Our dealers keep getting asked for something to replace the people who lift cartons off pallets all shift. I want us to offer a six-axis robot arm that unloads a pallet onto a conveyor, complete with its gripper and whatever it needs to hold a carton. Plan on 400 a year. The dealers install it and look after it. Some will sell the arm for other jobs with a tool of their own, so the tool face has to follow ISO 9409-1-63-4-M6, and the bare arm should turn half a turn either way from straight ahead.

The ratings are 20 kg on the tool face, gripper included, and 1,725 mm from the swivel axis to the wrist centre. Cartons weigh up to 10 kg and measure 320 x 250 mm on top and about 200 high. They're taped card, so they leak and they sag: the top can sit 25 mm higher or lower than the robot expects. The pallet is on one side and the conveyor on the other, half a turn apart. We need a carton every 8 seconds, set down within 2 mm of the same spot each time.

It gets anchored to a plain concrete floor. The arm's footprint has to fit in a 1 m square, and everything except the control cabinet should stay under 500 kg. These places are dusty and get hosed down, so the arm itself is IP65. The cabinet is settled already: three-phase 200 V and 5.6 kW for the arm. There's also 400 V and shop air on site. The cell is fenced, but the arm must not sag when the power goes.

The designer's answer:

**What the outstretched arm asks of its drives**

The wrist centre has to reach 1,725 mm. I put the shoulder axis 150 mm in front of the swivel axis, then a lower arm of 770 and a forearm of 805. The worst static pose is the arm level, and I start with 20 kg hanging from the wrist. I allow 18 kg for forearm and wrist, 41 for the elbow with its drives and valves, and 35 for the lower arm. J2 then holds 9.81 x (20 x 1.575 + 18 x 1.17 + 41 x 0.77 + 35 x 0.385) = about 960 N m, and a load whose centre lies beyond the wrist adds up to J5's 51. A 2.7 kW servo of 10.3 N m through 121 to 1 at 85% gives 1,060, a twentieth above these 1,010, which proves nothing until the parts are weighed. J3 needs about 280 N m and has 400.

That thin margin on J2 settles the material of the links. It equals about 7 kg at the elbow. Iron weighs 2.6 times as much as aluminium, so moving castings in iron would more than use it up. Lower arm, elbow and forearm are A356; base and turret, which J2 doesn't lift, are ductile iron. The lower arm's waist is a box of about 95 x 124 with walls of 11. Even J2's full peak of 2,690 N m puts only about 20 MPa there, so it is sized for stiffness.

J1 lifts nothing but must start and stop some 160 kg m2 at full reach, its own rotor included. Its 2,450 N m peak gives 15 rad/s2, so it is at 190 deg/s in a little over 0.2 s. J1 to J3 get cycloidal reducers, whose main bearings also carry the links. J4 to J6 get strain wave units, which are short and light where weight costs most. The J4 unit passes torque only. The forearm hangs on a crossed roller bearing of 80 x 165 x 22, good for 950 N m of tilt at a third of its static rating. I estimate 920 at J3's peak, still to be tested.

The wrist is tight too: J5 is rated at 51 N m and J4 at 48. The gripper weighs about 9.8 kg. The carton's middle lies 385 mm from the bend axis and the gripper's about 200. With the pad facing down and 6 m/s2 sideways, that asks 35 N m. Holding a 10 kg carton out level would ask 57. The arm may pass through that position on J5's 127 N m peak, but not rest there.

**Folding, and turning past the back**

A lower arm in the middle plane would meet the forearm early. I hang it on the robot's right, so the forearm swings past it and J3 folds to 163 degrees. The shoulder motor lies on the axis on the other side. The price is twist in the lower arm, which a closed box takes well.

J1 should turn half a turn each way. A fixed stop can't allow that: a dog 56 wide would meet a fixed nose 15 degrees short, at 165. So the dog pushes a loose toggle through a curved pocket in the base, and the toggle rests on a polyurethane pad at 182 degrees from either side. At J1's peak torque the pad sees 2,450 / 0.158 / 360 mm2 = 43 MPa, which flattens it. It is a stop for teaching speed, to be renewed after a crash. A full swing brings 160 x 3.3² / 2 = about 870 J, so the controller needs a safety-rated check that lets J1 come near the pad only at teaching speed; whether the cabinet can do that has to be found out.

**Gripping card that leaks**

A few cups at deep vacuum would hold 10 kg, but one seam under one cup spoils the line. I use 35 bellows cups at a pitch of 50, each with a restrictor, on a side channel blower set to 0.17 bar. A 320 x 250 carton seals 25 of them if it is centred to 1 mm across its width; otherwise it loses a row, so I count on 20. With a lip 42 across inside and 0.14 bar, where the grip switch closes, they hold 20 x 1,385 mm2 x 0.014 MPa = 388 N against 98 N of weight. There is no reservoir, so a carton drops soon after the blower stops. I accept that only behind a fence that has been worked out to stop a carton thrown at full swing. Its gate must stay locked until the pad is empty, and the blower must run on when the arm is stopped.

The pad floats on four rods in ball bushes with 32 mm of stroke. Each spring, 1.8 wire and nine coils, gives about 1.2 N/mm, so the springs add 50 N to the pad's own weight at the start of the stroke and about 210 at the end. Shop air blows the carton off.

The vacuum hose is 36 across and the passages through J3 and J4 are 26 at their liners, so the hose runs outside, through a guide on the forearm. It won't follow whole turns, and the controller must narrow the ranges while the gripper is on. Motor and signal wires run inside: up the hollow J1, into the lower arm on the J2 axis, then through J3 and J4, clamped on both sides of each joint. Of the arm motors' cables, only those of the two large ones show. The tool's five thin wires pass J5 and J6 on their axes, in two small tubes that stand still inside the hollow wrist shafts.

**Where the wrist motors sit**

Motors behind the elbow would need shafts down the forearm, just where the harness goes. I put the J5 and J6 motors across the forearm with a toothed belt along each side. J5's peak is 127 / 80 = 1.6 N m at the motor before losses, or 100 N on a belt 9 wide. The J6 drive crosses the bend axis by mitre gears, so bending turns it slightly and the controller corrects for that.

**Making 400 a year**

Sand casting suits closed, curved links at this number. It asks for a degree or more of draft, 2 to 3 mm of stock on most machined faces, and openings to hold the cores. In the lower arm two of those openings become the hand holes for wiring. Flat metal pieces are laser-cut, and most rings, tubes and shafts are turned. The J1 and J3 spur gears are hobbed in 16MnCr5, case-hardened and tumbled, their flanks not ground, so I thin each tooth by 0.07 of its module to leave room for growth in the quench. On J1 that is 0.28 mm of play at the wheel, or 0.28 / 98 / 35.75 x 1,725 = 0.14 mm at the wrist.

Motors, reducers, belts, bearings, seals, cups, valves and blower are bought.

**The stand and the order of work**

Bolted straight to the floor on its 275 mm square, the base would pull 2,690 / 0.275 = 9.8 kN on a pair of anchors. A welded stand 900 square puts them at least 700 apart and brings that to 3.8 kN. The anchors sit inside the legs and are tightened through holes in the top, under the mat.

The arm is built from the base up on a frame that leaves it open below for wiring: swivel, shoulder, elbow, forearm, wrist, belts, harness, covers. Only then does it go on its stand, followed by blower, valves and gripper. Grease plugs are reached from outside, and the J5 and J6 motors and belts from under the forearm's side covers.

**Against the brief**

- 20 kg at 1,725 mm: reach met, 150 + 770 + 805. The load isn't shown, with a twentieth to spare on J2 by estimated weights; if the parts weigh more, it needs lighter castings or a larger motor. Tools must keep their load within 48 N m on J4, 51 on J5 and 33 on J6.
- 10 kg cartons, 320 x 250: to be tested. The cups hold 388 N against 98 once the grip switch closes, but leaky card may keep it open. Gripper and carton come to 19.8 kg, which leaves the hose almost nothing of the 20. All three must be weighed together, and the chamber lightened if they pass it.
- 25 mm high or low: to be tested. That spread of 50 is more than the stroke of 32, so the arm has to feel its way down: a light switch on the pad responds after 5 mm of stroke, which leaves 27 to stop in.
- A carton every 8 s: to be tested. The grip limits the loaded swing, and I reckon on 6 to 7 s.
- Within 2 mm: to be tested; the J1 gears take 0.14, and the reducers add their own play. The arm also carries over any shift the carton had on the pallet, so it needs a camera or an aligning stop on the conveyor, neither of which is in the model.
- Half a turn either way: met by the bare arm at 180 degrees. With hoses on it is missed; the half turn from pallet to conveyor is to be tested with them.
- ISO 9409-1-63-4-M6: threads and dowel met; the rim is missed, at 74 instead of 80, and so is the recess, which has a socket standing in it. As it is, tools must centre in the recess, with a hollow spigot that clears the socket. The tool flange must grow to 80, for which there is room in front of the nose ring, and arms sold for tools with a solid spigot need a flush plug in place of the socket.
- 1 m square: met, 900. The blower stands beside it.
- Plain concrete floor: not shown. The anchors have yet to be chosen, for the slab's strength and thickness, the pull on a single corner and J1's twist.
- Under 500 kg: met by estimate at 433, still to be weighed.
- IP65: to be tested. Gaskets, O-rings and lip seals close the arm; the blower is outside this rating. It runs on 400 V where people hose down, so its motor must be bought in IP55, which takes the same jets as IP65, and its open relief valve must stand out of the spray. The hose has three coils to spare for that; a longer one would cost vacuum.
- 200 V and 5.6 kW: voltage met, power to be tested. The motors' ratings add up to 7.5 kW, so they can't all pull fully at once. The draw over a cycle has to be worked out, and the controller must cap it at 5.6.
- No sag without power: every axis has a spring-applied brake; holding to be tested, on J2 with 1,010 / 121 = 8.3 N m at the motor.
- 400 a year: the processes suit it; not costed.
- Dealers install it and look after it: service points can be reached, but lifting points must be added and service intervals set.
- A whole pallet: open until the buyer gives its size and height and the reach is worked out.

The model below doesn't have any of this yet: the check on J1, the fence and gate, the blower kept dry and running on when the arm is stopped, the floor anchors, the lifting points, and the 80 mm tool flange with a clear recess. The first five hold up its release because people could get hurt, the flange because dealers will fit tools of their own.

design.py (build123d, millimetres) builds the pieces and their assembly, and ends with product, the parts list, where each made piece names the folder of its shop programs. Its other words: bodies: what moves as one, the first standing still; joins: how the copies of a body hold; joints: a tree, each at 0 in the pose drawn; stops: copies that meet at the end of a range; couples: gears, screws, belts and cables; followers: pushed along until they touch; springs: their two ends; cables: drawn only; order: each copy with the way it comes from, and how far; show: about six seconds of the product at work; stands: false if it is held, hung or bolted down; mounted: what a wall, door or bench holds; pushed: stays until it is moved on; yearly: how many are made in a year; spec: the ratings, loads, sizes and flows of such a product; drives: what moves each axis; tools: tool points with their payload; unit: two parts of one bought reducer or screw; harnesses: wires and cables with their ends, holds and runs, cut to length. Part 1 of 6:

FILE: design.py
"""Six-axis depalletizing robot, 20 kg at 1725 mm, on a pedestal, with a sprung vacuum gripper and its blower."""

import math
from functools import cache
from typing import NamedTuple

from build123d import *


class Bolts(NamedTuple):
    """A set of like screws: grip is what lies between head and tapped face, spots are their places on that face."""
    size: float
    length: float
    grip: float
    spots: tuple
    head: str = "ISO4762"
    painted: bool = False


class Pins(NamedTuple):
    """A set of like dowels, each half in either piece; spots are their places on the face between."""
    size: float
    length: float
    spots: tuple


class Servo(NamedTuple):
    """An AC servo motor. Its flange seats on z = 0; the shaft points down, the lengths are measured up from the flange."""
    square: float
    pilot: float
    spigot: float
    stator: float
    brake: float
    length: float
    encoder: float
    shaft: float
    shoulder: float
    tip: float
    journal: float
    magnets: float
    iron: float
    bolts: Bolts


class Reducer(NamedTuple):
    """A reducer unit. Its flange seats on z = 0, the body hangs depth below it, the output runs from low to its face at out_z."""
    ratio: float
    flange: float
    thick: float
    body: float
    depth: float
    out_d: float
    out_z: float
    shaft: float
    bore: float
    low: float
    hub: float
    case_bolts: Bolts
    out_bolts: Bolts


class GearPair(NamedTuple):
    module: float
    pinion: int
    wheel: int
    width: float
    seat: float
    bolts: Bolts

    @property
    def centres(self):
        return self.module * (self.pinion + self.wheel) / 2


class BeltDrive(NamedTuple):
    """A belt from a small pulley to a ring of so many teeth, which is bolted on a hollow shaft."""
    teeth: int
    centres: float
    seat: float
    bolts: Bolts


def polar(radius, angle):
    return radius * math.cos(math.radians(angle)), radius * math.sin(math.radians(angle))


def circle_of(pcd, count, start=0):
    return tuple(polar(pcd / 2, start + 360 * k / count) for k in range(count))


def grid(us, vs):
    return tuple((u, v) for u in us for v in vs)


def corners(du, dv, u=0, v=0):
    return grid((u - du / 2, u + du / 2), (v - dv / 2, v + dv / 2))


def paired(*spots):
    return tuple((u, side * v) for u, v in spots for side in (1, -1))


SHOULDER_X, SHOULDER_Z, LOWER_ARM, FOREARM, FLANGE_X = 150, 465, 770, 805, 95
POSE = {"J1": -64, "J2": 29, "J3": 52.4, "J4": 0, "J5": 100.5, "J6": 22}
LIMITS = {"J1": (-180, 180), "J2": (-105, 155), "J3": (-150, 163), "J4": (-270, 270), "J5": (-145, 145), "J6": (-360, 360)}

# Shop standards: by thread, the pitch, clearance hole and counterbore; by shaft, the DIN 6885 key's width and depth in the hub
THREAD = {3: (0.5, 3.4, 6), 4: (0.7, 4.5, 8), 5: (0.8, 5.5, 10), 6: (1, 6.6, 11), 8: (1.25, 9, 15), 10: (1.5, 11, 18), 12: (1.75, 13.5, 20), 16: (2, 18, 34)}
SCREW_HEAD = {3: (5.5, 2.5, 5.7, 2), 4: (7, 3, 7.6, 2.5), 5: (8.5, 4, 9.5, 3), 6: (10, 5, 10.5, 4), 8: (13, 6, 14, 5), 10: (16, 8, 17.5, 6), 12: (18, 10, 21, 8), 16: (24, 14, 28, 10)}  # cap head and key, button head and key
KEY = {10: (3, 1.4), 14: (5, 2.3), 22: (6, 2.8)}
STOCK, DRAFT, LEAD_IN, PLAY, SLIP, RECESS = 3, 1.5, 0.5, 0.04, 0.12, 3
# Cap screws are class 12.9. Every thread is set in locking compound, which seals it too; faces without gasket or O-ring get liquid sealant
GASKET_SHEET, GASKET = 1.2, 1  # as cut, and as squeezed
O_CORD, O_GROOVE_W, O_GROOVE_H, RUBBER_GRIP = 2, 2.7, 1.5, 0.3
CENTRE = ((0, 0),)
PRINT = 35  # how far a core reaches out of its casting
ZERO_MARK = 3  # width and depth of the slots, one on either side of each joint, that a gauge blade lines up at 0 degrees

# Motors
LARGE_SERVO = Servo(130, 110, 6, 134, 192, 230, 80, 22, 16, 46, 30, 66, 112, Bolts(8, 20, 12, circle_of(145, 4, 45)))
ELBOW_SERVO = Servo(100, 95, 3, 92, 126, 150, 64, 14, 7, 35, 20, 50, 86, Bolts(6, 25, 9, circle_of(115, 4, 45)))
WRIST_SERVO = Servo(60, 50, 3, 56, 80, 100, 40, 10, 12, 24.5, 14, 30, 52, Bolts(4, 10, 6, circle_of(70, 4, 45)))
TERMINAL_BOX, TERMINAL_BOX_AT = (36, 84, 14), (16, 107, 88)
LEAD_GUARD, LEAD_GUARD_Z, LEAD_GUARD_BOLTS = (56, 120, 105), 250, Bolts(6, 12, 4, paired((103, 16)), painted=True)

J1 = Reducer(36.75, 254, 22, 199, 22, 170, 49, 76, 66, -12, 22, Bolts(10, 40, 22, circle_of(233, 16, 11.25), painted=True), Bolts(10, 25, 9, circle_of(142, 9)))
J2 = Reducer(121, 244, 22, 182, 18, 150, 49, 40, 22, -18, 25, Bolts(10, 40, 22, circle_of(222, 12, 15)), Bolts(12, 35, 16, circle_of(112, 12)))
J3 = Reducer(36.57, 190, 18, 150, 16, 120, 41, 46, 38, -16, 22, Bolts(8, 40, 18, circle_of(172, 8, 22.5)), Bolts(10, 30, 14, paired(*circle_of(92, 12)[1:6])))
J4 = Reducer(50, 134, 12, 110, 18.5, 97, 32, 45, 38, -8.5, 23, Bolts(5, 16, 6, circle_of(122, 8, 22.5)), Bolts(5, 16, 8, circle_of(70, 12, 15)))
J5 = Reducer(50, 97, 5, 80, 0, 60, 37, 15, 0, 10, 13, Bolts(4, 12, 5, circle_of(89, 8)), Bolts(5, 16, 9, paired(*circle_of(40, 12, 15)[1:5])))
J6 = Reducer(50, 92, 4, 72, 18, 56, 16, 23, 10, -14, 11, Bolts(3, 18, 11, circle_of(83.5, 8, 22.5)), Bolts(5, 10, 5, circle_of(29, 6)))
CYCLOIDAL, J5_TIP = (J1, J2, J3), -13.5
INPUT_BEARINGS = {J4: (58, 7), J5: (28, 7)}  # the pairs of 6809 and 6902 that take the belts' pull
# The forearm hangs on a bolted crossed roller bearing of its own, good for 950 N m of tilt at a third of its static rating; the J4 gear has none and passes torque only
ROLL_BEARING, ROLLERS = (80, 165, 22), (124, 8.8)  # bore, outside, width; circle and diameter of the rollers
ROLL_OUTER_BOLTS, ROLL_INNER_BOLTS = Bolts(5, 30, 16.6, circle_of(148, 10, 9), painted=True), Bolts(5, 20, 10, circle_of(97, 10, 9))
GREASE_WAY, GREASE_WINDOW, J3_WAY_R = 5, 8, 86  # drillings to the drains; openings in the cycloidal carriers and discs; where the J3 way passes from case to housing
J1_GEARS = GearPair(2, 29, 98, 18, 100, Bolts(6, 16, 8, circle_of(84, 6)))
J3_GEARS = GearPair(1.5, 20, 70, 14, 64, Bolts(5, 12, 5.5, circle_of(52, 6)))
J4_BELT = BeltDrive(36, 63.7, 54, Bolts(3, 18, 13, circle_of(45, 6)))  # a belt of 270
J1_HUB, J3_HUB = 40, 26
# Each spur tooth is thinned by this part of its module: room for growth in the quench and for the fits between the axes. The hard flanks are finished in the tumbler, not ground
BACKLASH, MITRE_BACKLASH = 0.07, 0.048
DRAW_BOLT = Bolts(8, 25, 10, CENTRE)  # holds the J2 input gear on its motor
SET_SCREW = Bolts(5, 6, 0, CENTRE, "ISO4026")

# Pedestal
PEDESTAL, PEDESTAL_H, PEDESTAL_T, MAT_T, MAT_SEAM = 900, 208, 20, 2, -165
LEG_PLATE, LEG_WEB, FOOT_T = (190, 10), (160, 8), 10  # width and thickness of a leg's two outer plates, flush with the top's edges, and of its two webs, which stand back by a step
LEG_H, FOOT = PEDESTAL_H - PEDESTAL_T - FOOT_T, (LEG_PLATE[0], sum(LEG_PLATE))
FEET, ANCHOR_HOLE, SPANNER_HOLE = corners(PEDESTAL - FOOT[0], PEDESTAL - FOOT[1]), 18, 40  # a floor anchor in each leg is tightened through the top, under the mat

# Base; z = 0 is the mounting face, the back is +y
BASE_FOOT, BASE_FOOT_T, BASE_TOP = 315, 22, 143
BASE_BOLTS = Bolts(16, 45, 25, corners(275, 275), "ISO4017", True)
BASE_PINS = Pins(12, 30, grid((-140, 140), [-100]))
PIN_GRIP = 0.03  # interference of a diamond pin's shank in its reamed hole
BASE_BOSS = (32, -141, 36)  # on the foot: diameter, y, height
BASE_PAD, J1_DRAIN_ANGLE = (16, 30, 124, 50), 225  # on the bell, under the reducer's drain: depth, width, radius of its middle, height
BASE_BELL = ((0, -STOCK), (156, -STOCK), (154, 16, 60), (146, 48, 200), (131, 100, 150), (128, BASE_TOP + STOCK, 200), (126, 230), (0, 230))  # drawn on past the box for the fillet between them
BASE_RIB = ((8, 200, 44), (28, 196, 44), (48, 173, 44), (72, 151, 46), (112, 125, 48))  # corner ribs: height, reach along the diagonal, half width
BASE_HOLLOW = ((0, -PRINT), (138, -PRINT), (140, -STOCK), (134, 45), (120, 92, 10), (96.5, 112, 6), (96.5, BASE_TOP + STOCK), (94, BASE_TOP + PRINT), (0, BASE_TOP + PRINT))
BOX_W, BOX_FRONT, BOX_BACK, BOX_H, BOX_WALL = 310, 190, 248, 183, 16
BOX_NECK, BOX_SWEEP, BOX_BLEND = (208, 161, 104), (18, 33), 20  # the neck's width, y where it leaves the box and where its top falls to the bell; the rounds before and behind the slanted wall; the fillet to the bell
BOX_RIM, BOX_LUG = (2, 232, 4), (20, 26, 7)  # round the back of the box: how far it stands out at the sides, y where it begins, height over the roof; a lug over each screw
PANEL_T, PANEL_Z, PANEL_PITCH = 5, 92, (57, 54.5)
PANEL_BOLTS = Bolts(6, 16, PANEL_T + GASKET, tuple(((i - 2.5) * PANEL_PITCH[0], (k - 1.5) * PANEL_PITCH[1]) for i, k in grid(range(6), range(4)) if i in (0, 5) or k in (0, 3)))  # sixteen, all round the gasket
SOCKET_W, SOCKETS, SOCKETS_AT = 34, (81, 61), ((-62, 32), (62, 32))  # bulkhead housings of size 16B for power and 10B for signals: neither takes the other's hood
SOCKET_BOLTS = [Bolts(4, 8, 4, corners(length + 22, 32)) for length in SOCKETS]
EARTH_BOLT, EARTH_AT, BOND_Y, LOCK_WASHER_T = Bolts(6, 8, 1.5, CENTRE), (-112, -40), 320, 0.7  # a lug lies between washer and head
EARTH_STUD = EARTH_BOLT._replace(length=16)
JUNCTION_BOARD, JUNCTION_AT, JUNCTION_BOLTS = (150, 56), (10, -36), Bolts(3, 6, 1.6, grid((-70, 0, 70), (-23, 23)))
CELL_AT, CELL_HOLES, CELL_HOLE_D = (-35, -15), ((-23.2, 6.0), (23.2, -6.0)), 2.6  # holder of the AA backup cell
BOARD_T, STANDOFF, STANDOFF_STUD, SOCKET_BACK = 1.6, 8, Bolts(3, 3, 0, CENTRE), 14
DOG, DOG_X, DOG_BOLTS, DOG_PIN = (26, 56, 20), 142, Bolts(10, 40, 20, paired((0, 17)), painted=True), Pins(12, 30, CENTRE)
DOG_VENT = 5  # vent and knock-out hole under the dowel
# The dog carries the toggle along a curved pocket in the neck onto a pad, so that J1 stops just past half a turn each way
TOGGLE_R, TOGGLE_H, TOGGLE_NOSE, TOGGLE_PLAY = (141, 175), 20, (161, 56), 0.1  # radii and height of the foot; outer radius and height of the nose
TOGGLE_ARC, TOGGLE_TRAVEL, TOGGLE_FLANK = 12, 17, 15  # degrees each way: the foot, its travel, and the dog's place when its side lies flat on the nose
STOP_PAD, TOGGLE_COVER = (20, 8, 18), (162, 194, 10)  # the cover's radii and thickness
TOGGLE_BOLTS = Bolts(6, 14, 4, tuple(polar(185, 90 + 13 * k) for k in range(-2, 3)), painted=True)

# Turret; x is forward and y is left
RING_D, RING_LOW, DECK_LOW, DECK, DECK_D, SPIGOT_D = 252, 178, 212, 268, 312, 208
TURRET_BOLTS = Bolts(10, 60, 45, tuple(polar(115.5, a) for a in (40, 65, 90, 180, 205, 230, 296, 310)), painted=True)
TURRET_PIN = Pins(8, 20, (polar(116, 255),))
J1_MOTOR_AT, J1_MOTOR_Z, J1_GEAR_Z = polar(J1_GEARS.centres, 135), 272, 226
J2_SEAT, J2_MOTOR_Y = -55, -17
HEAD = ((0, J2_SEAT - STOCK), (139, J2_SEAT - STOCK), (143, -28, 60), (122, 20, 5), (0, 20))
DISH = ((0, J2_MOTOR_Y + STOCK), (104, J2_MOTOR_Y + STOCK, 8), (112, 20), (115, 70), (0, 70))
HEAD_PAD = (56, 46, -27, 146)  # on top of the head: length, width, middle y, height over the axis
PILLAR = ((230, 56, 146, -48, 40, 14), (268, 48, 184, -51, 42, 22), (320, 34, 231, -52, 42, 32), (380, 22, 265, -52, 32, 32), (450, 18, 284, -48, 2, 20))
SHELF = (104, 22, 88, 64, 358)  # the block under the dish: middle x and y, length, width, top
TUNNEL_Z, TUNNEL_D, TUNNEL_BORE, TUNNEL_MOUTH, DUCT_Y = 294, 72, 44, -112, -232
HOOD, HOOD_W, HOOD_WALL = (54, 358, -40, 335), 76, 7  # closes the cable way from the deck to the tunnel: left end, top, y where the roof drops, height at the tunnel
GLAND_AT, GLAND_Y, GLAND_PLATE, HAND_HOLE, GLAND_BOLTS = (18, 317), 64, 76, 60, Bolts(5, 14, 4, corners(61, 61))
GLAND, GLAND_BORE, GLAND_H = Bolts(40, 11, 0, CENTRE), 14, 32  # M40 x 1.5
DUCT_T, DUCT_R, DUCT_DEEP, DUCT_EDGE, DUCT_NOTCH = 6, (46, 96), 44, 24, 9
DUCT_RUN = math.hypot(SHOULDER_X, SHOULDER_Z - TUNNEL_Z)
DUCT_BOLTS = Bolts(6, 16, DUCT_T, circle_of(57, 4, 45), "ISO7380")
DUCT_PINS = Pins(6, 12, circle_of(57, 2))  # centre the shoulder tube in its seal
DUCT_COVER_BOLTS = Bolts(5, 14, 8, ((-39, 0), (DUCT_RUN + 89, 0), *paired((100, 62), (DUCT_RUN, 89))), painted=True)
BUFFER_D, BUFFER_BORE, BUFFER_H, STOP_POST_D, STOP_POST_SUNK = 44, 29, 24, 30, 22  # the post's bore takes the blow, its screw only keeps it in
J2_BUFFER_R, J3_BUFFER_X, STOP_BOSS = 165, 138, 54
BUFFER_BOLT = Bolts(8, 50, 37, CENTRE)
J2_STOPS = LIMITS["J2"][0] - 16, LIMITS["J2"][1] + 16

# Lower arm; rows of x, y from and to, z from and to, corner radius
ARM = ((0, -224, -126, -108, 108, 24), (70, -224, -126, -105, 105, 24), (160, -224, -128, -88, 88, 24), (260, -226, -135, -70, 70, 22), (380, -235, -140, -62, 62, 22),
       (520, -238, -140, -62, 62, 22), (620, -236, -134, -72, 72, 22), (710, -229, -128, -97, 97, 22), (LOWER_ARM, -225, -126, -103, 103, 22))
ARM_WALL, HUB_GAP, SHOULDER_HOLE, ELBOW_HOLE, J3_SEAT = 11, 2, 142, 150, -100
HUB_WASHERS, HUB_O_RING = {J2: (24, 13, 2.5), J3: (20, 10.5, 2)}, 66  # M12 are tightened to 100 N m and M10 to 60, which the aluminium bears under these washers
HUB_PINS = {size: Pins(8, 20, (polar(math.hypot(*size.out_bolts.spots[0]), angle),)) for size, angle in ((J1, 20), (J2, 15), (J3, 0))}
HUB_PINS[J5] = Pins(6, 12, circle_of(2 * math.hypot(*J5.out_bolts.spots[0]), 2))
SHOULDER_HUB = ((0, -196), (100, -196), (122, -140, 150), (136, -90, 120), (138, J2_SEAT + 1), (0, J2_SEAT + 1))
ELBOW_HUB = ((0, -198), (98, -198), (109, -160, 80), (109, J3_SEAT + 1), (0, J3_SEAT + 1))
CAP_Y, CAP_D, CAP_H = -228, 186, 16
CAP_BOLTS = Bolts(5, 14, 6, circle_of(170, 5, 36), "ISO7380", True)
HATCH_X, HATCH_Y, HATCH, HATCH_HOLE = 335, -238, (140, 88), (112, 60)
HATCH_BOLTS = Bolts(5, 10, 4, corners(120, 72), "ISO7380", True)
IO_BOARD, IO_AT, IO_BOLTS = (72, 50), (14, 0), Bolts(3, 6, BOARD_T, corners(62, 40))

# Elbow; rows of y, x from and to, z from and to, corner radius
ELBOW_SEAM, ELBOW_WALL, SHELL_WALL = 88, 7, 4
ELBOW = ((J3_SEAT - STOCK, -110, 110, -109, 109, 104), (-80, -126, 122, -112, 112, 104), (-45, -142, 138, -116, 116, 102), (0, -146, 146, -118, 118, 100), (ELBOW_SEAM + STOCK, -146, 146, -118, 118, 100))
DOME = ((ELBOW_SEAM - 2, -146, 146, -118, 118, 100), (105, -137, 142, -116, 116, 98), (126, -112, 135, -109, 109, 92), (146, -62, 126, -97, 97, 80), (158, -20, 112, -76, 76, 58), (166, 30, 84, -34, 34, 24))
DOME_BOLTS = Bolts(5, 25, 16, ((135, 0), *paired((95, 95), (0, 110), (-110, 82))), painted=True)
J4_SEAT, NOSE_END = 151, 167
ELBOW_NOSE = ((50, -92, 80, -108, 108, 70), (110, -92, 84, -99, 99, 80), (150, -87, 86, -88, 88, 84), (NOSE_END + STOCK, -86, 86, -86, 86, 85))
J3_MOTOR_Y, J3_WALL_Y, J3_GEAR_Y = -45, -59, -80
J4_MOTOR_X, J4_MOTOR_Y, J4_BRACKET_T, J4_POST_Y, J4_PULLEY_X = 98, 55, 10, 24, 128
J4_MOTOR_Z = -math.sqrt(J4_BELT.centres ** 2 - J4_MOTOR_Y ** 2)
J4_BRACKET_BOLTS = Bolts(5, 20, 10, grid([J4_MOTOR_X + J4_BRACKET_T / 2], (70, -42)))

# Forearm and wrist
ROLL_RING_D, NECK_X, NECK_PILOT, FORE_WALL = 140, 202, 94, 5
NECK = ((0, NECK_X - STOCK), (70, NECK_X - STOCK), (69, 216, 4), (50, 238, 30), (44, 420), (0, 420))
NECK_BOLTS = Bolts(6, 25, 13, circle_of(120, 8, 22.5), painted=True)
NECK_PIN = Pins(6, 12, ((58, 0),))
THROAT = ((370, -40, 40, -40, 40, 38), (410, -48, 48, -45, 45, 38), (450, -60, 60, -46, 46, 24), (494, -64, 64, -46.5, 46.5, 14))
FORK_X, FORK_R, FORK_WAIST, FORK_Y, FORK_RIM, SLOT_Y = 490, (48, 58), 715, 68, 8.5, 48.5
SCOOP = ((630, 70), (686, 36, 30), (702, 0, 40), (686, -36, 30), (630, -70))  # the slot's end in side view: x, z
COVER_H, COVER_EDGE, COVER_NOTCH, BRACKET_Y, CHEEK_Y, J5_SEAT = 17, 7, 5.5, 50, 58, -56
COVER_BOLTS = Bolts(4, 16, 10, paired((459, 31), *grid(range(497, 700, 63), [43.8]), (749, 47.5), (810, 53.5), (853, 24)), "ISO7380", True)
LID_X, LID_Z, LID, LID_HOLE = 578, 52, (72, 66), (44, 40)
LID_BOLTS = Bolts(4, 10, 4, corners(59, 53), "ISO7380", True)
AIR_PORT_AT = (632, 32, 56)  # a spare way out for a user's line, plugged
SPARE_PORTS_AT, SPARE_PORT_Z = ((643, -35), (660, -35), (530, 36)), 50  # for air lines, closed by black plugs
WRIST_Y, NOSE_D, J6_SEAT, NOSE_RING_T = 46.5, 92, 62, 11
WRIST_BARREL = ((0, -WRIST_Y - STOCK), (52, -WRIST_Y - STOCK), (53, -12, 12), (46, 4, 10), (47, WRIST_Y + STOCK), (0, WRIST_Y + STOCK))
WRIST_NOSE = ((0, 0), (30, 0), (NOSE_D / 2 - 0.3, 44, 30), (NOSE_D / 2 - 0.3, J6_SEAT + STOCK), (0, J6_SEAT + STOCK))
NOSE_RIB = (24, 16, 32, 45.5)  # from the barrel onto the nose: length, width, middle x, top
HUB_PILOT, HUB_BOLTS = 50, Bolts(4, 25, 13.5, circle_of(59, 6), "ISO7380")
PRESSURE_RING = (49.5, 28, 2)  # spreads the preload of the J5 screws on the aluminium: outside, bore, thickness
SHAFT_BEARING, CHEEK_BEARING = (20, 32, 7), (70, 90, 10)  # 6804 and 6814
J6_BEARING_X, CROSS_BEARING_Y, GEAR_HOLE = 30, 38, 28.5
SEAL_TRACK_Y, SEAL_LEAD_IN = CROSS_BEARING_Y + 2 * SHAFT_BEARING[2] + 1, 2  # from here out the cross shaft is hardened and ground for the lip, and thinner than the bearings that pass over it
MITRE_MODULE, MITRE_TEETH, MITRE_FACE, MITRE_BACK, MITRE_BORE, MITRE_HUB, MITRE_SCREW_Z, SHAFT_TOE = 1.25, 20, 6, 24, 10, 19, 20, 10
MITRE_SCREW, MITRE_KEY_Z, MITRE_SHIM = Bolts(4, 5, 0, CENTRE, "ISO4026"), 19.5, 0.3  # the key drives, the screw holds the gear against the shim that sets the mesh
BELT_PITCH, BELT_W, PULLEY_Y, PULLEY_L, PULLEY_RIM = 5, 9, 62, 13, 2  # HTD 5M
BELT_LAND, BELT_BACK, BELT_TOOTH, PULLEY_GROOVE = 0.57, 1.17, ((1.7, 0), (1.1, 1.5), (0.5, 1.9)), ((4, 1.4), (3, 2.2))  # mouth and root of a groove: diameter, depth
END_DISC, END_BOLT, WRIST_KEY, CIRCLIP, SHAFT_CIRCLIP = 36, Bolts(4, 8, 1.5, CENTRE, "ISO7380"), 8, (33.7, 1.3), (9.6, 1.1)
CROSS_SHOULDER, CROSS_HUB = 59, (16, 10.5, 20)  # the cross pulley's hub: diameter, length, and the recess over it
# The tool's wires pass J5 and J6 on their axes, in two tubes that stand still in the hollow wrist shafts and end just short of the mitre gears' apex
WIRE_TUBE, WIRE_WAY, WIRE_BUSH, WIRE_GAP = (4, 3), 4.7, (5.5, 3), 8  # the tubes' outside and bore; the shafts' bore; a bush's outside and length; from a tube's end to the apex
BEND_TUBE_X, BEND_TUBE_Y, BEND_TUBE_R = 686, (41, 78.5), 8  # the U over the twist belt: its leg in the forearm, y of that leg's mouth and of the back
TUBE_WINDOW = (-26, 10)  # place from the bend axis and length of a window in its back, where the wires are tied
TUBE_HOLDER, TWIST_TUBE_L, FLANGE_PORT = (12, 11), J6_SEAT + J6.out_z - WIRE_GAP, Bolts(10, 6, 0, CENTRE)  # M10 x 1
SMALL_PULLEY, LARGE_PULLEY, J5_CENTRES, J6_CENTRES = 20, 32, 269.8, 175  # belts of 670 and 450
BRACKET, BRACKET_T, MOTOR_WINDOW = (92, 72), 4, 66
BRACKET_BOLTS = Bolts(4, 10, BRACKET_T, corners(78, 56))
TOOL_D, TOOL_RECESS, TOOL_RECESS_H, DOWEL_D, DOWEL_AT = 74, 40, 6, 6, ((31.5, 0),)  # recess, threads and dowel of ISO 9409-1-63-4-M6; tools centre in the recess, not on the rim
TOOL_BOLTS = Bolts(6, 16, 8, circle_of(63, 4, 45))

# Cable tubes and clips
J1_TUBE, J2_TUBE, SMALL_TUBE = (60, 50, 150), (120, 110, 35), (35, 30, 104)  # outside, bore, length
LINER_L, LINER_RIM, LINER_WALL, LINER_GRIP = 8, 3, 2, 0.1  # plastic bushes keep the harness off the tubes' ends
J1_TUBE_BOLTS, J2_TUBE_BOLTS, SMALL_TUBE_BOLTS = (Bolts(4, 8, 3, circle_of(pcd, 3), "ISO7380") for pcd in (73, 134, 47))
J1_SEAL, J2_SEAL, J3_SEAL, CROSS_SEAL, SEALING_CAP_H = (60, 80, 8), (120, 150, 12), (35, 52, 7), (18, 32, 5), 8
CLIP_SCREW, CLIP_BAND, CLIP_W, MAIN_BUNDLE, WRIST_BUNDLE = 14.5, 2.3, 12, 14, 10
CLIP_BOLT, HOSE_CLIP_BOLT = (Bolts(5, 8, 1.8, ((reach, 0),)) for reach in (CLIP_SCREW, 27))
STAY, STAY_CLIP_Z, STAY_BOLTS = (30, 78, 29), 21, Bolts(5, 14, 4, ((56, 0), (70, 0)))  # holds the harness on the J3 axis, high in the dome: width, foot, leg
PLUG = Bolts(10, 8, 0, CENTRE)  # grease plug DIN 908 M10 x 1

# Gripper; z = 0 is the tool flange's face
ADAPTER, POST_D, POST_H, CARRIER_T, LOBE_R = (110, 170, 15), 20, 29, 10, 29
POST_BOLTS = Bolts(8, 50, POST_H + CARRIER_T, corners(60, 84))
RODS, ROD_D, ROD_SUNK, ROD_CAP, STROKE = corners(164, 120), 16, 8, (28, 5), 32
BUSH_D, BUSH_L, BUSH_FLANGE, BUSH_BOLTS = 28, 37, (48, 6), Bolts(4, 10, 1.9, circle_of(38, 4, 45))
SPRING_D, SPRING_WIRE, SPRING_L, SPRING_FREE, SPRING_COILS = 22, 1.8, 62, 72, 9
CHAMBER, CHAMBER_R, CHAMBER_EDGE, CHAMBER_WALL, CHAMBER_ROOF, CUP_PLATE_T = (372, 270, 37), 18, 6, 12, 7, 6
CARRIER_Z = -ADAPTER[2] - POST_H - CARRIER_T
CHAMBER_Z = CARRIER_Z - BUSH_FLANGE[1] - SPRING_L
CUP_Z = CHAMBER_Z - CHAMBER[2] - GASKET - CUP_PLATE_T
ROD_BOLTS = Bolts(8, 20, CHAMBER_ROOF, RODS)
ROD_CAP_BOLTS = Bolts(8, 16, ROD_CAP[1], RODS, "ISO7380")
CUP_PITCH, CUP_D, CUP_H, CUP_THREAD = 50, 48, 22, (9.73, 0.907)  # G1/8
PORT = Bolts(CUP_THREAD[0], 6, 0, CENTRE)
CUPS = grid([CUP_PITCH * k for k in range(-3, 4)], [CUP_PITCH * k for k in range(-2, 3)])
CUP_PLATE_BOLTS = Bolts(5, 16, CUP_PLATE_T + GASKET, paired((-180, 75), (-125, 129), (-25, 129), (25, 129), (125, 129), (180, 75)), "ISO7380")
INLET_AT, INLET_D, INLET_BOLTS, BLOW_OFF_AT = (144, 0), 26, Bolts(5, 12, 5, corners(43, 43)), (122, 52)
INLET_FLANGE, INLET_RISE, INLET_BEND, FITTING_H = 55, 28, 24, 22
GUARD, GUARD_ROW = (112, 2, 28), (-40, 0, 40)  # stop plate: width, thickness, width of a leg; a row of screws in the adapter and one in the carrier
GUARD_BOLTS, GUARD_SCREWS = (Bolts(5, 12, GUARD[1], grid([u], GUARD_ROW), "ISO7380") for u in (16, GUARD[1] - CARRIER_Z - CARRIER_T / 2))
SENSOR_X, SENSOR_BOLTS, SENSOR_SCREWS = -150, Bolts(4, 10, 3, paired((15, 8)), "ISO7380"), Bolts(3, 10, 3, paired((41, 6)))
SENSOR_BRACKET = (40, 23, 58, 32)  # width, foot, height, roof
FLAG_X, FLAG, FLAG_BOLTS = -112, (24, 76, 34), Bolts(4, 10, 2, paired((69, 6)), "ISO7380")  # stands before the light switch from 5 of the stroke to 3 past its end: width, foot, leg
CARTON_SWITCH = Bolts(12, CHAMBER[2] + GASKET + CUP_PLATE_T, CHAMBER[2] + GASKET, ((1.5 * CUP_PITCH, -CUP_PITCH / 2),))  # an M12 x 1 barrel that looks down between four cups
VACUUM_SWITCH_AT, SWITCH_H = (162, 44), 24
GAUGE_Y, GAUGE_PLUGS = 102, Bolts(5, 5, 0, ((8, 0), (21, 0)))  # two test ports in the end wall, counted up from the rim
SENSOR_BOX, SENSOR_BOX_AT, SENSOR_BOX_PITCH = (24, 84, 18), (-20, 19), 21  # the three switches and the lead from the flange plug into it
SENSOR_BOX_BOLTS, LEAD_D, LEAD_CLIP_X, PLUG_WAY = Bolts(4, 16, 9, paired((0, 36))), 4.2, (46, 62), 30  # the clips under the adapter and on the chamber; the hole for the plug on the flange
CARTON = (320, 250, 205)

# Valves on the elbow and hose guide on the forearm
SHELF_Z, PLATE_T, BACK_PLATE_X, UPRIGHT_X, VALVE_AT, VALVE_PORT = 122, 10, -155, -135, (-168, 85), (92, 68)
VALVE_SHELF, VALVE_CHEEK = ((58, -57, 4), (58, 39, 4), (-200, 39), (-200, -57, 4)), ((-200, 0), (-112, 0), (-112, 84, 4), (-200, 84, 4))
SHELF_EDGE = VALVE_SHELF[1][1]
BACK_PLATE = ((98, 0), (-26, 0), (-26, -258, 6), (98, -258, 6))
UPRIGHT = ((-57, 0), (SHELF_EDGE - PLATE_T - 1, 0), (SHELF_EDGE - PLATE_T - 1, 84, 2), (-36, 104, 6), (-36, 120, 3), (-113, 120, 3), (-113, 62, 6), (-57, 24, 6))
BACK_PLATE_BOLTS, UPRIGHT_BOLTS = Bolts(5, 20, PLATE_T, grid([BACK_PLATE_X], (-16, 18))), Bolts(5, 20, PLATE_T, grid([UPRIGHT_X], (-45, -15, 15)))
VALVE_CHEEK_BOLTS = Bolts(5, 20, PLATE_T, grid((-190, -172, -122), [SHELF_EDGE - PLATE_T / 2]))
VALVE_BOLTS, PILOT_BOLTS, PILOT_AT = Bolts(6, 25, PLATE_T, grid((-20, 20), [0])), Bolts(4, 40, 32, ((0, -8), (18, 8))), (-88, 79)
BLOW_OFF_BODY, BLOW_OFF_DECK, BLOW_OFF_PILOT, BLOW_OFF_COIL = (50, 30), (62, 22, 18), (34, 30), (16, 20)  # the main stage, the deck on it, the pilot stage and its upright coil
SHELF_BOLTS = Bolts(8, 30, PLATE_T, corners(70, 50, 0, -15))
GUIDE_X, GUIDE_Y, GUIDE, GUIDE_D, GUIDE_T = 440, -15, (110, 90), 72, 4
GUIDE_EYE, GUIDE_HOLES = (55, -31), (6, grid([86], (-74, 12)))
GUIDE_BOLTS = Bolts(5, 12, GUIDE_T, paired((34, 14)))
USER_PORT, USER_SOCKET_H = Bolts(16, 10, 0, CENTRE), 16  # M16 x 1.5
VALVE_H, PILOT_H, HOSE_D, HOSE_TAIL, TUBE_D, UNION = 163, 58, 36, 32, 10, (18, 30)
HOSE_TIES = (("base", (-280, 90, 113), (1, 2, 2), (2, -1, 0)), ("elbow", (-440, -20, 36), (-4, 5, 5), (1, 0, 1)), ("elbow", (212, 47, 190), (12, -3, -1), (0, -4, -3)),
             ("elbow", (230, 160, 86), (-12, 4, 1), (0, 0, 1)), ("elbow", (122, 240, -46), (8, 0, -5), (0, 1, 1)))  # body, place, way of the hose, side of the air tube
BLOWER_AT, BLOWER_Z, BLOWER_D, BLOWER_MOTOR = (-835, 10), 100, 164, (124, 150)  # the motor's diameter and length
COWL, COWL_EAVE, COWL_WALL, HOOD_RISE = (246, 250), (110, 80), 5, 22  # width and length; half width and height of its corners over the axis
COWL_RIB, GRILLE_D = (12, 6, 2.5), 146  # pitch of the ribs, width and depth of the grooves between them
FILTER_AT, FILTER_Z, FILTER_D, INLET_BOSS_Z = (22, 218), 298, 124, 246
PIPE, PIPE_PITCH, CHECK_VALVE_L = Bolts(33.25, 12, 0, CENTRE), 2.309, 39  # G1


# Features. Each acts on the part that is being built; those that a machine cuts are noted in CUTS for the programs.

CUTS = []
UP = (Align.CENTER, Align.CENTER, Align.MIN)
ALONG_Y, ALONG_Z = Plane((0, 0, 0), (0, 1, 0), (0, 0, -1)), Plane((0, 0, 0), (0, 0, 1), (0, 1, 0))


def facing(way, level=0, u=0, v=0):
    """The plane that looks along way ("-Y") at that level; u and v are its origin's other two coordinates."""
    axis, origin, normal = "XYZ".index(way[1]), [u, v], [0, 0]
    origin.insert(axis, level)
    normal.insert(axis, int(way[0] + "1"))
    return Plane(tuple(origin), (1, 0, 0) if axis else (0, 1, 0), tuple(normal))


def moved(plane, u=0, v=0, up=0, turn=0):
    return Plane(plane.location * Pos(u, v, up) * Rot(0, 0, turn))


def outline(points):
    """A closed wire through corners (x, y), or (x, y, radius) where they are rounded."""
    spots, turns = [Vector(p[0], p[1]) for p in points], []
    for k, here in enumerate(spots):
        back, ahead = (spots[k - 1] - here).normalized(), (spots[(k + 1) % len(spots)] - here).normalized()
        radius, half = (points[k][2] if len(points[k]) > 2 else 0), math.radians(back.get_angle(ahead)) / 2
        turns.append((here + back * radius / math.tan(half), here + (back + ahead).normalized() * radius * (1 / math.sin(half) - 1), here + ahead * radius / math.tan(half)) if radius else (here,))
    edges = []
    for turn, following in zip(turns, turns[1:] + turns[:1]):
        if len(turn) > 1:
            edges.append(Edge.make_three_point_arc(*turn))
        edges.append(Edge.make_line(turn[-1], following[0]))
    return Wire(edges)


def oblong(length, width, radius, u=0, v=0):
    return Face(outline([(u + a * length / 2, v + b * width / 2, radius) for a, b in ((1, 1), (-1, 1), (-1, -1), (1, -1))]))


def annulus(outer, inner=0):
    return Face(Wire.make_circle(outer / 2), [Wire.make_circle(inner / 2)] if inner else [])


def teardrop(x0, x1, radii, inset=0):
    """Two circles on the x axis and the tangents between them."""
    r0, r1 = (r - inset for r in radii)
    c, s = polar(1, 90 + math.degrees(math.asin((r1 - r0) / (x1 - x0))))
    a, b, d, e = (x0 + r0 * c, -r0 * s), (x1 + r1 * c, -r1 * s), (x1 + r1 * c, r1 * s), (x0 + r0 * c, r0 * s)
    return Face(Wire([Edge.make_line(a, b), Edge.make_three_point_arc(b, (x1 + r1, 0), d), Edge.make_line(d, e), Edge.make_three_point_arc(e, (x0 - r0, 0), a)]))


def sector(inner, outer, half, beyond=0, radius=0):
    """Part of a ring, so many degrees to either side of the y axis; its ends lie parallel to these radii, beyond them by a length."""
    ends = [[polar(r, 90 + side * (half + math.degrees(math.asin(beyond / r)))) for side in (-1, 0, 1)] for r in (inner, outer)]
    face = Face(Wire([Edge.make_three_point_arc(*ends[1]), Edge.make_line(ends[1][2], ends[0][2]), Edge.make_three_point_arc(*ends[0][::-1]), Edge.make_line(ends[0][0], ends[1][0])]))
    return face.fillet_2d(radius, face.vertices()) if radius else face


def toggle_pocket(stock=0):
    return sector(TOGGLE_R[0] - TOGGLE_PLAY + stock, TOGGLE_R[1] + TOGGLE_PLAY - stock, TOGGLE_ARC + TOGGLE_TRAVEL, STOP_PAD[1] - stock, 6.1)


def fork(inset=0):
    """The forearm's side view: parallel as far as the waist, then widening to the cheek."""
    r0, r1 = (r - inset for r in FORK_R)
    run = FOREARM - FORK_WAIST
    c, s = polar(r1, math.degrees(math.atan2(r0, -run) - math.acos(r1 / math.hypot(run, r0))))
    low, high = ([(FORK_X, side * r0), (FORK_WAIST, side * r0), (FOREARM + c, side * s)] for side in (-1, 1))
    sides = [Edge.make_line(*side[k:k + 2]) for side in (low, high) for k in (0, 1)]
    return Face(Wire([*sides, Edge.make_three_point_arc(low[2], (FOREARM + r1, 0), high[2]), Edge.make_three_point_arc(high[0], (FORK_X - r0, 0), low[0])]))


def duct(inset=0):
    return teardrop(0, DUCT_RUN, DUCT_R, inset)


def raised(plane, face, height, taper=0, edge=0, mode=Mode.ADD):
    """Extrudes a face from a plane, with draft and a rounded far edge."""
    with BuildPart(mode=Mode.PRIVATE) as block:
        extrude(face, amount=height, dir=(0, 0, 1), taper=taper)
        if edge:
            fillet(block.faces().sort_by(Axis.Z)[-1].edges(), edge)
    add(plane * block.part, mode=mode)


def spun(plane, profile, mode=Mode.ADD):
    """Revolves a profile of (radius, height) about the plane's normal."""
    revolve(plane * (Plane.XZ * Face(outline(profile))), Axis(plane.origin, plane.z_dir), mode=mode)


def ring(plane, outer, inner, low, high, mode=Mode.ADD):
    spun(plane, ((inner / 2, low), (outer / 2, low), (outer / 2, high), (inner / 2, high)), mode)


def boss(plane, d, height, mode=Mode.ADD):
    """A drafted post whose top, with its stock, stands on the plane."""
    spun(plane, ((0, -height), (d / 2 + height / 20, -height), (d / 2, 1.5), (0, 1.5)), mode)


def even(rows, count=16):
    """Rows at even steps, on curves that pass through the given ones and never overshoot them."""
    steps = [math.hypot(b[0] - a[0], max(abs(v - u) for u, v in zip(a[1:5], b[1:5]))) for a, b in zip(rows, rows[1:])]
    rates = [[(v - u) / h for u, v in zip(a, b)] for a, b, h in zip(rows, rows[1:], steps)]
    slopes = [rates[0], *([2 * p * q / (p + q) if p * q > 0 else 0 for p, q in zip(a, b)] for a, b in zip(rates, rates[1:])), rates[-1]]
    for i in range(count):
        s, k = i * sum(steps) / (count - 1), 0
        while k < len(steps) - 1 and s > steps[k]:
            s, k = s - steps[k], k + 1
        t, h = s / steps[k], steps[k]
        yield [(1 + 2 * t) * (1 - t) ** 2 * a + t * (1 - t) ** 2 * h * p + t * t * (3 - 2 * t) * b + t * t * (t - 1) * h * q for a, b, p, q in zip(rows[k], rows[k + 1], slopes[k], slopes[k + 1])]


def limb(rows, plane=Plane.XY, wall=0, draft=False, barrels=False, mode=Mode.ADD):
    """Lofts rounded sections (x, y0, y1, z0, z1, radius), less a wall. With draft, the sides lean away from z = 0; with barrels, both ends close in a half turn about y."""
    sections = []
    for x, y0, y1, z0, z1, r in even(rows):
        y0, y1, z0, z1, r = y0 + wall, y1 - wall, z0 + wall, z1 - wall, r - wall
        lean = z1 * math.tan(math.radians(DRAFT)) * draft
        points = [(y1 - lean, z1, r), (y0 + lean, z1, r), *[(y0, 0)] * draft, (y0 + lean, z0, r), (y1 - lean, z0, r), *[(y1, 0)] * draft]
        sections.append((facing("+X", x), points))
    pieces = [Solid.make_loft([at * outline(points) for at, points in sections])]
    if barrels:
        for (at, points), way in ((sections[0], -1), (sections[-1], 1)):
            pieces.append(Solid.revolve(at * Face(outline(points[:3] + points[-1:])), 180, Axis(at.origin, (0, way, 0))))
    add([plane * piece for piece in pieces], mode=mode)


def holes(plane, spots, profile):
    plug = Solid.revolve(Plane.XZ * Face(outline(profile)), 360, Axis.Z)
    add([plane * Pos(*spot) * plug for spot in spots], mode=Mode.SUBTRACT)


def faced(plane, region, stock=STOCK):
    """Mills the region down to the plane."""
    CUTS.append(dict(kind="face", plane=plane, region=region, stock=stock))
    raised(plane, region, stock + 1, mode=Mode.SUBTRACT)


def bored(plane, d, depth, cored, fit=True):
    """A bore below the plane, opened from a cored hole; a fit is H7 and has a lead-in."""
    CUTS.append(dict(kind="bore", plane=plane, d=d, depth=depth, cored=cored, fit=fit))
    mouth = ((d / 2, -LEAD_IN), (d / 2 + LEAD_IN, 0)) if fit else ((d / 2, 0),)
    holes(plane, [(0, 0)], ((0, -depth), (d / 2, -depth), *mouth, (0, 0)))


def o_ring_step(plane, bore, cored):
    bored(plane, bore + 2 * O_GROOVE_W, O_GROOVE_H, cored, fit=False)


def sealed_bore(plane, d, depth, cored):
    """A fit with an O-ring's step at its mouth."""
    o_ring_step(plane, d, cored)
    bored(plane.offset(-O_GROOVE_H), d, depth - O_GROOVE_H, cored)


def drilled(plane, spots, d, depth, kind="drill"):
    """Holes below the plane: "drill" right through, "sink" with a flat floor, "groove" milled into a rim, "ream" blind to H7."""
    CUTS.append(dict(kind=kind, plane=plane, spots=spots, d=d, depth=depth))
    point = ((0, -depth - 1), (d / 2 - 0.1, -depth - 1), (d / 2 - 0.1, -depth)) if kind == "ream" else ((0, -depth),)
    holes(plane, spots, (*point, (d / 2, -depth), (d / 2, 0), (0, 0)))


def tapped(plane, bolts, through=0, pitch=None):
    """Threads for the bolts: blind, with room under the screw's tip, or through a wall of that thickness."""
    pitch, r = pitch or THREAD[bolts.size][0], bolts.size / 2
    depth = through or math.ceil(bolts.length - bolts.grip + 1.5 * pitch)
    floor, core = depth + 1.5 * pitch, round(bolts.size - pitch + 0.01, 1)
    CUTS.append(dict(kind="tap", plane=plane, spots=bolts.spots, d=bolts.size, pitch=pitch, core=core, depth=depth, floor=floor, through=bool(through)))
    end = ((0, -depth),) if through else ((0, -floor), (core / 2, -floor), (core / 2, -depth))
    holes(plane, bolts.spots, (*end, (r, -depth), (r, 0), (0, 0)))


def cleared(plane, bolts, sunk=0, depth=None):
    """Clearance holes under heads that bear on the plane, counterbored where the plane lies sunk."""
    if sunk:
        drilled(plane.offset(sunk), bolts.spots, THREAD[bolts.size][2], sunk, "sink")
    drilled(plane, bolts.spots, THREAD[bolts.size][1], depth or bolts.grip)


def reamed(plane, pins, through=0, above=False):
    """Holes for the dowels: blind or through a wall of that thickness, in the piece below the plane or in the one above it."""
    for spot in pins.spots:
        seat = moved(plane, *spot)
        drilled(-seat if above else seat, CENTRE, pins.size, (through or pins.length / 2) + 0.5, "ream")


def zero_mark(plane, angle, inner, outer):
    """A radial slot in the face, from one radius out past the rim."""
    faced(moved(plane, *polar((inner + outer) / 2, angle), -ZERO_MARK, angle), oblong(outer - inner, ZERO_MARK, 1.4), ZERO_MARK)


def turned(*profile):
    """A lathe-turned body about z, from the bottom of its bore outward and up: (diameter, z), or (diameter, z, chamfer)."""
    spots, points = [Vector(p[0] / 2, p[1]) for p in profile], []
    for k, here in enumerate(spots):
        sides = (spots[k - 1], spots[(k + 1) % len(spots)])
        points += [here + (side - here).normalized() * profile[k][2] for side in sides] if len(profile[k]) > 2 else [here]
    points = [(p.X, p.Y) for p in points]
    CUTS.append(dict(kind="turn", profile=points))
    spun(Plane.XY, points)


def blanked(face, thickness, *cutouts, plane=Plane.XY):
    """A laser-cut plate on z = 0. A cutout is a face, a set of bolts, or (diameter, spots)."""
    for cutout in cutouts:
        if isinstance(cutout, Bolts):
            cutout = THREAD[cutout.size][1], cutout.spots
        face -= [Pos(*spot) * annulus(cutout[0]) for spot in cutout[1]] if isinstance(cutout, tuple) else cutout
    CUTS.append(dict(kind="blank", face=face, thickness=thickness))
    raised(plane, face, thickness)


def bent(width, thickness, plane=Plane.XY):
    """The right-angled bend between a foot on the plane and a leg on its x = 0; its inner radius is the thickness."""
    CUTS.append(dict(kind="bend", width=width, thickness=thickness, height=plane.origin.Z))
    section = Plane.YZ.offset(2 * thickness) * oblong(width, thickness, 0, 0, thickness / 2)
    revolve(plane * section, Axis(plane.from_local_coords((2 * thickness, 0, 2 * thickness)), plane.y_dir), 90)


# Faces at which pieces meet, each in its link's own frame

ABOUT_X, ABOUT_Y = facing("+X"), facing("+Y")
J1_CASE = facing("+Z", BASE_TOP)
J2_CASE = facing("-Y", J2_SEAT, SHOULDER_X, SHOULDER_Z)
J3_CASE = facing("-Y", J3_SEAT)
J4_CASE = facing("+X", J4_SEAT)
ROLL_SEAT = facing("+X", NOSE_END - RECESS)
J5_CASE = facing("+Y", J5_SEAT - J5.thick, FOREARM)
J6_CASE = facing("+X", J6_SEAT)
J2_OUT = facing("-Y", J2_SEAT - J2.out_z)
J3_OUT = facing("-Y", J3_SEAT - J3.out_z, LOWER_ARM)
J5_OUT = facing("+Y", J5_SEAT - J5.thick + J5.out_z)
J1_MOTOR = moved(facing("+Z", J1_MOTOR_Z, *J1_MOTOR_AT), turn=180)
J2_MOTOR = facing("+Y", J2_MOTOR_Y, SHOULDER_X, SHOULDER_Z)
J3_MOTOR = moved(facing("+Y", J3_MOTOR_Y, -J3_GEARS.centres), turn=90)
J4_MOTOR = moved(facing("-X", J4_MOTOR_X, J4_MOTOR_Y, J4_MOTOR_Z), turn=180)
J5_MOTOR = facing("+Y", -BRACKET_Y, FOREARM - J5_CENTRES)
J6_MOTOR = facing("-Y", BRACKET_Y, FOREARM - J6_CENTRES)
BRACKET_SEATS = facing("-Y", -BRACKET_Y, FOREARM - J5_CENTRES), facing("+Y", BRACKET_Y, FOREARM - J6_CENTRES)
COVER_SEATS = facing("-Y", -FORK_Y), facing("+Y", FORK_Y)
PANEL_SEAT = Plane((0, BOX_BACK, PANEL_Z), (-1, 0, 0), (0, 1, 0))
BASE_EARTH, PEDESTAL_EARTH = facing("+Y", BOX_FRONT + 6, -EARTH_AT[0] - 12, 80), facing("+Z", 0, -EARTH_AT[0], BOND_Y)
J2_SEAL_SEAT, BLOWER_GLAND = facing("-Y", -220), facing("+X", 104, COWL[1] + 90, BLOWER_Z)
BLOWER_AXIS, BLOWER_FRONT = (facing(way, 0, 0, BLOWER_Z) for way in ("+Y", "-Y"))
DUCT_SEAT = Plane((0, DUCT_Y, TUNNEL_Z), (SHOULDER_X, 0, SHOULDER_Z - TUNNEL_Z), (0, -1, 0))
HATCH_SEAT, CAP_SEAT = facing("-Y", HATCH_Y, HATCH_X), facing("-Y", CAP_Y, LOWER_ARM)
DOME_SEAT, SHELF_SEAT = facing("+Y", ELBOW_SEAM), facing("+Z", SHELF_Z)
LID_SEAT, GUIDE_SEAT = facing("+Z", LID_Z, LID_X), facing("+Z", LID_Z, GUIDE_X, GUIDE_Y)

TOGGLE_SEAT, DOG_SEAT = facing("+Z", BOX_H - TOGGLE_COVER[2] - TOGGLE_H), facing("-Z", DECK_LOW, DOG_X)
WHEEL_HEADS = {J1: (J1_GEARS, facing("+Z", J1_GEAR_Z + RECESS - BASE_TOP), 34), J3: (J3_GEARS, facing("-Z", J3_SEAT - J3_GEAR_Y - RECESS), 6.5), J4: (J4_BELT, facing("-Z", J4_PULLEY_X - RECESS - J4_SEAT), 7)}
LEAD_GUARD_SEAT = Plane((LARGE_SERVO.square / 2, 0, LEAD_GUARD_Z), (0, 0, -1), (1, 0, 0))
TUBE_SEAT, GLAND_SEAT = facing("-Z", DECK - 16), facing("+Y", GLAND_Y, *GLAND_AT)
MITRE_SEAT = facing("+Y", MITRE_HUB / 2, 0, MITRE_SCREW_Z)
STOP_PAD_SEATS = [moved(moved(TOGGLE_SEAT, turn=90 + side * (TOGGLE_ARC + TOGGLE_TRAVEL)), sum(TOGGLE_R) / 2, side * STOP_PAD[1] / 2) for side in (1, -1)]
J2_BUFFER_SEATS = [moved(moved(J2_CASE, turn=90 - angle), J2_BUFFER_R) for angle in J2_STOPS]
J3_BUFFER_SEAT = facing("-Y", J3_SEAT, J3_BUFFER_X)
GUARD_SEATS = [Plane((0, side * (RODS[-1][1] + LOBE_R + GUARD[1]), GUARD[1]), (0, -side, 0), (0, 0, -1)) for side in (-1, 1)]
SENSOR_SEAT, SENSOR_BOX_SEAT = moved(Plane.XY, SENSOR_X, turn=180), moved(Plane.XY, *SENSOR_BOX_AT)
SENSOR_PORTS = {name: facing(way, 0, k * SENSOR_BOX_PITCH, SENSOR_BOX[2] / 2).offset(SENSOR_BOX[0] / 2) for name, way, k in (("lead", "+X", 0), ("CARTON", "+X", -1), ("GRIP", "+X", 1), ("TOUCH", "-X", 1))}
GAUGE_SEAT = Plane((1.5 - CHAMBER[0] / 2, GAUGE_Y, -CHAMBER[2]), (0, 0, 1), (-1, 0, 0))
SWITCH_FACE, USER_SEAT = Plane((0, 0, 0), (0, 0, 1), (-1, 0, 0)), moved(SHELF_SEAT, 0, -15)
INLET_TAIL = Plane(Pos(INLET_BEND, 0, INLET_RISE) * Rot(0, 45, 0) * Pos(-INLET_BEND, 0, 0))
VALVE_PAD, FILTER_PORTS = facing("-Y", SHELF_EDGE - VALVE_AT[1], 0, VALVE_PORT[1]), [facing(way, 0, 0, 56).offset(FILTER_D / 2 + 6) for way in ("+X", "-X")]
BLOW_OFF_PORTS = [facing(way, 0, u, PILOT_BOLTS.grip / 2).offset(BLOW_OFF_BODY[1] / 2) for way, u in (("-Y", 14), ("+Y", -15), ("-Y", -14))]  # supply, pilot air, outlet
BLOW_OFF_TOP = facing("+Y", BLOW_OFF_BODY[1] / 2 + BLOW_OFF_DECK[1], 41, BLOW_OFF_DECK[2] / 2)
AIR_ELBOW_MOUTH = facing("+Y", FITTING_H, 0, 13)
HOSE_CLIP = moved(HATCH_SEAT, 0, 18, HATCH_BOLTS.grip, -72)  # holds the supply hose on the lower arm
TIE_SEATS = [(body, Plane(at, Vector(way).cross(Vector(side)).cross(Vector(way)), way)) for body, at, way, side in HOSE_TIES]
# Seats of the harness clips: the bundle runs along the seat's y
BASE_CLIPS = Plane((-20, 108, 42), (-1, 0, 0), (0, 0, -1)), Plane((20, 108, 42), (1, 0, 0), (0, 0, -1))
DECK_CLIP = Plane((3, -18, 312), (1, 0, 0), (0, 1, 0))
DUCT_CLIP = Plane((112, 0, DUCT_T), (0, 1, 0), (0, 0, 1))
ARM_CLIPS = Plane((HATCH_X - 40, -165, -6), (0, 0, 1), (0, -1, 0)), Plane((LOWER_ARM - 58, -192, 0), (0, 0, 1), (0, -1, 0))
STAY_SEAT, STAY_CLIP = Plane((-7, ELBOW_SEAM, 14), (0, 0, 1), (0, 1, 0)), Plane((0, 7, STAY_CLIP_Z), (0, -1, 0), (-1, 0, 0))
ROLL_CLIP = Plane((74, -8, 0), (0, 0, 1), (0, 1, 0))
FORE_CLIP = Plane((466, -8, 6), (0, 0, -1), (0, 1, 0))
ADAPTER_CLIP, CHAMBER_CLIP = moved(facing("-Z", 0, LEAD_CLIP_X[0]), turn=90), moved(Plane.XY, LEAD_CLIP_X[1], SENSOR_BOX_AT[1], turn=-90)
# Each greased room has an inlet and an outlet, both reached from outside; on J1 and J3 the way from one to the other leads through the cycloid stage
J1_PORTS = [facing("+Z", DECK - 1, *spot) for spot in ((-78, -20), (-62, -62))]
J2_PORTS = [moved(J2_MOTOR, *polar(78, angle)) for angle in (180, 270)]
J1_DRAIN = Plane((*polar(J1.flange / 2 - 1, J1_DRAIN_ANGLE), J1.thick / 2), (0, 0, 1), (*polar(1, J1_DRAIN_ANGLE), 0))  # in the reducer's rim
J3_PORTS = [facing("+Z", 110, 0, -71), facing("-Z", -108, 0, -86)]
J4_PORTS = [facing("+Y", ELBOW_SEAM - 2, J4_SEAT + J4.thick / 2), facing("-Z", -88, J4_SEAT + J4.thick / 2)]
MITRE_PORTS = [facing(way, 0, 18).offset(46) for way in ("+Z", "-Z")]
AIR_PORT, SPARE_PORTS = facing("+Z", AIR_PORT_AT[2], *AIR_PORT_AT[:2]), [facing("+Z", SPARE_PORT_Z, *spot) for spot in SPARE_PORTS_AT]


# Castings. A skin is the outside with its machining stock, a core is the hollow with its prints.


def clip_seats(seats, d, middle=7):
    for seat in seats:
        drilled(seat.offset(2), [(middle, 0)], d, 2, "sink")
        tapped(seat, CLIP_BOLT)


def grease_ports(ports, wall, sunk=0, d=18):
    for port in ports:
        if sunk:
            drilled(port.offset(sunk), PLUG.spots, d, sunk, "sink")
        tapped(port, PLUG, through=wall, pitch=1)


def stop_seats(*seats):
    for seat in seats:
        bored(seat, STOP_POST_D, STOP_POST_SUNK, 0)
        tapped(seat.offset(-STOP_POST_SUNK), BUFFER_BOLT)


def box_plan(back, side=0, wall=0):
    """The connector box and its neck from above, less the walls at the box's sides and before them; it sweeps round the base's rear bolts."""
    (neck, throat, _), (convex, concave) = BOX_NECK, BOX_SWEEP
    half = ((neck / 2 - wall, 40), (neck / 2 - wall, throat + wall / 2, concave + wall), (BOX_W / 2 - side, BOX_FRONT + wall / 3, convex - wall / 2), (BOX_W / 2 - side, back))
    return Face(outline((*half, *((-x, *rest) for x, *rest in half[::-1]))))


@cache
def base_skin():
    floor, back, brow = facing("+Z", -STOCK), BOX_BACK + 5.5, BOX_NECK[2]
    near, far, ledge = J1.flange / 2 + 7, TOGGLE_NOSE[0], BOX_H - TOGGLE_COVER[2] + STOCK
    with BuildPart() as body:
        raised(floor, box_plan(BOX_BACK), BOX_H + STOCK, 1.1, 5)
        spun(Plane.XY, BASE_BELL)
        fillet([edge for edge in body.edges(Select.NEW) if edge.center().Z > 0], BOX_BLEND)
        raised(facing("+X", -BOX_W / 2), Face(outline(((-BOX_W, BASE_TOP + STOCK), (brow - 30, BASE_TOP + STOCK), (brow + 30, 2 * BOX_H - BASE_TOP), (-BOX_W, 2 * BOX_H)))), BOX_W, mode=Mode.SUBTRACT)
        spun(Plane.XY, ((0, BASE_TOP + STOCK), (near, BASE_TOP + STOCK), (near + 1, ledge), (far - 3, ledge), (far + 3, 2 * BOX_H), (0, 2 * BOX_H)), Mode.SUBTRACT)  # room for the reducer and the stop dog
        raised(facing("-Z", BOX_H + 1), Rot(0, 0, 180) * toggle_pocket(STOCK), BOX_H + 1 - TOGGLE_SEAT.origin.Z - STOCK, 3, mode=Mode.SUBTRACT)
    with BuildPart() as skin:
        raised(floor, oblong(BASE_FOOT, BASE_FOOT + 50, 8, 0, 25), STOCK + BASE_FOOT_T + 2, DRAFT, 2)
        for angle in (45, -45):
            limb([(z, -reach, reach, -half, half, half - 2) for z, reach, half in BASE_RIB], Plane(Rot(0, 0, angle) * ALONG_Z.location))
        holes(facing("+Z", BASE_FOOT_T + 2.5), BASE_BOLTS.spots, ((0, 0), (27, 0, 8), (33, BOX_H), (0, BOX_H)))  # scallops round the bolts
        add(body.part)
        raised(floor, oblong(BOX_W + 2 * BOX_RIM[0], back - BOX_RIM[1], 6, 0, (back + BOX_RIM[1]) / 2), BOX_H + BOX_RIM[2] + STOCK, 1.1, 2)
        for x in {x for x, _ in PANEL_BOLTS.spots}:
            raised(facing("+Z", BOX_H - 4, x - math.copysign(2, x), BOX_BACK + 1 - BOX_LUG[1] / 2), oblong(*BOX_LUG[:2], 7), BOX_LUG[2] + 4, 5, 3)
        raised(moved(J1_CASE, *polar(BASE_PAD[2], J1_DRAIN_ANGLE), -BASE_PAD[3], J1_DRAIN_ANGLE), oblong(*BASE_PAD[:2], 3), BASE_PAD[3] + 2, DRAFT)
        raised(facing("+Z", BASE_FOOT_T - 2, 0, BASE_BOSS[1]), annulus(BASE_BOSS[0]), BASE_BOSS[2] - BASE_FOOT_T + 2, 8, 2)
    return skin.part


@cache
def base_core():
    width, height = BOX_W - 2.5 * BOX_WALL, BOX_H - 2.25 * BOX_WALL
    with BuildPart() as core:
        raised(facing("-Y", BOX_BACK + PRINT, 0, PANEL_Z), oblong(width, height, 16), BOX_BACK + PRINT - 60)
        raised(Plane.XY, box_plan(BOX_BACK + 2 * PRINT, (BOX_W - width) / 2 - 1, 13), BOX_H, mode=Mode.INTERSECT)
        spun(Plane.XY, ((0, 102), (140, 102, 10), (152, TOGGLE_SEAT.origin.Z - 11, 8), (TOGGLE_COVER[1], TOGGLE_SEAT.origin.Z - 11, 10), (TOGGLE_COVER[1] + 14, BOX_H), (0, BOX_H)), Mode.SUBTRACT)  # leaves the bell's flange and the toggle's bed
        spun(Plane.XY, BASE_HOLLOW)
        for seat in BASE_CLIPS:
            boss(moved(seat, 7), 28, 78, Mode.SUBTRACT)
        boss(BASE_EARTH, 16, 32, Mode.SUBTRACT)
    return core.part
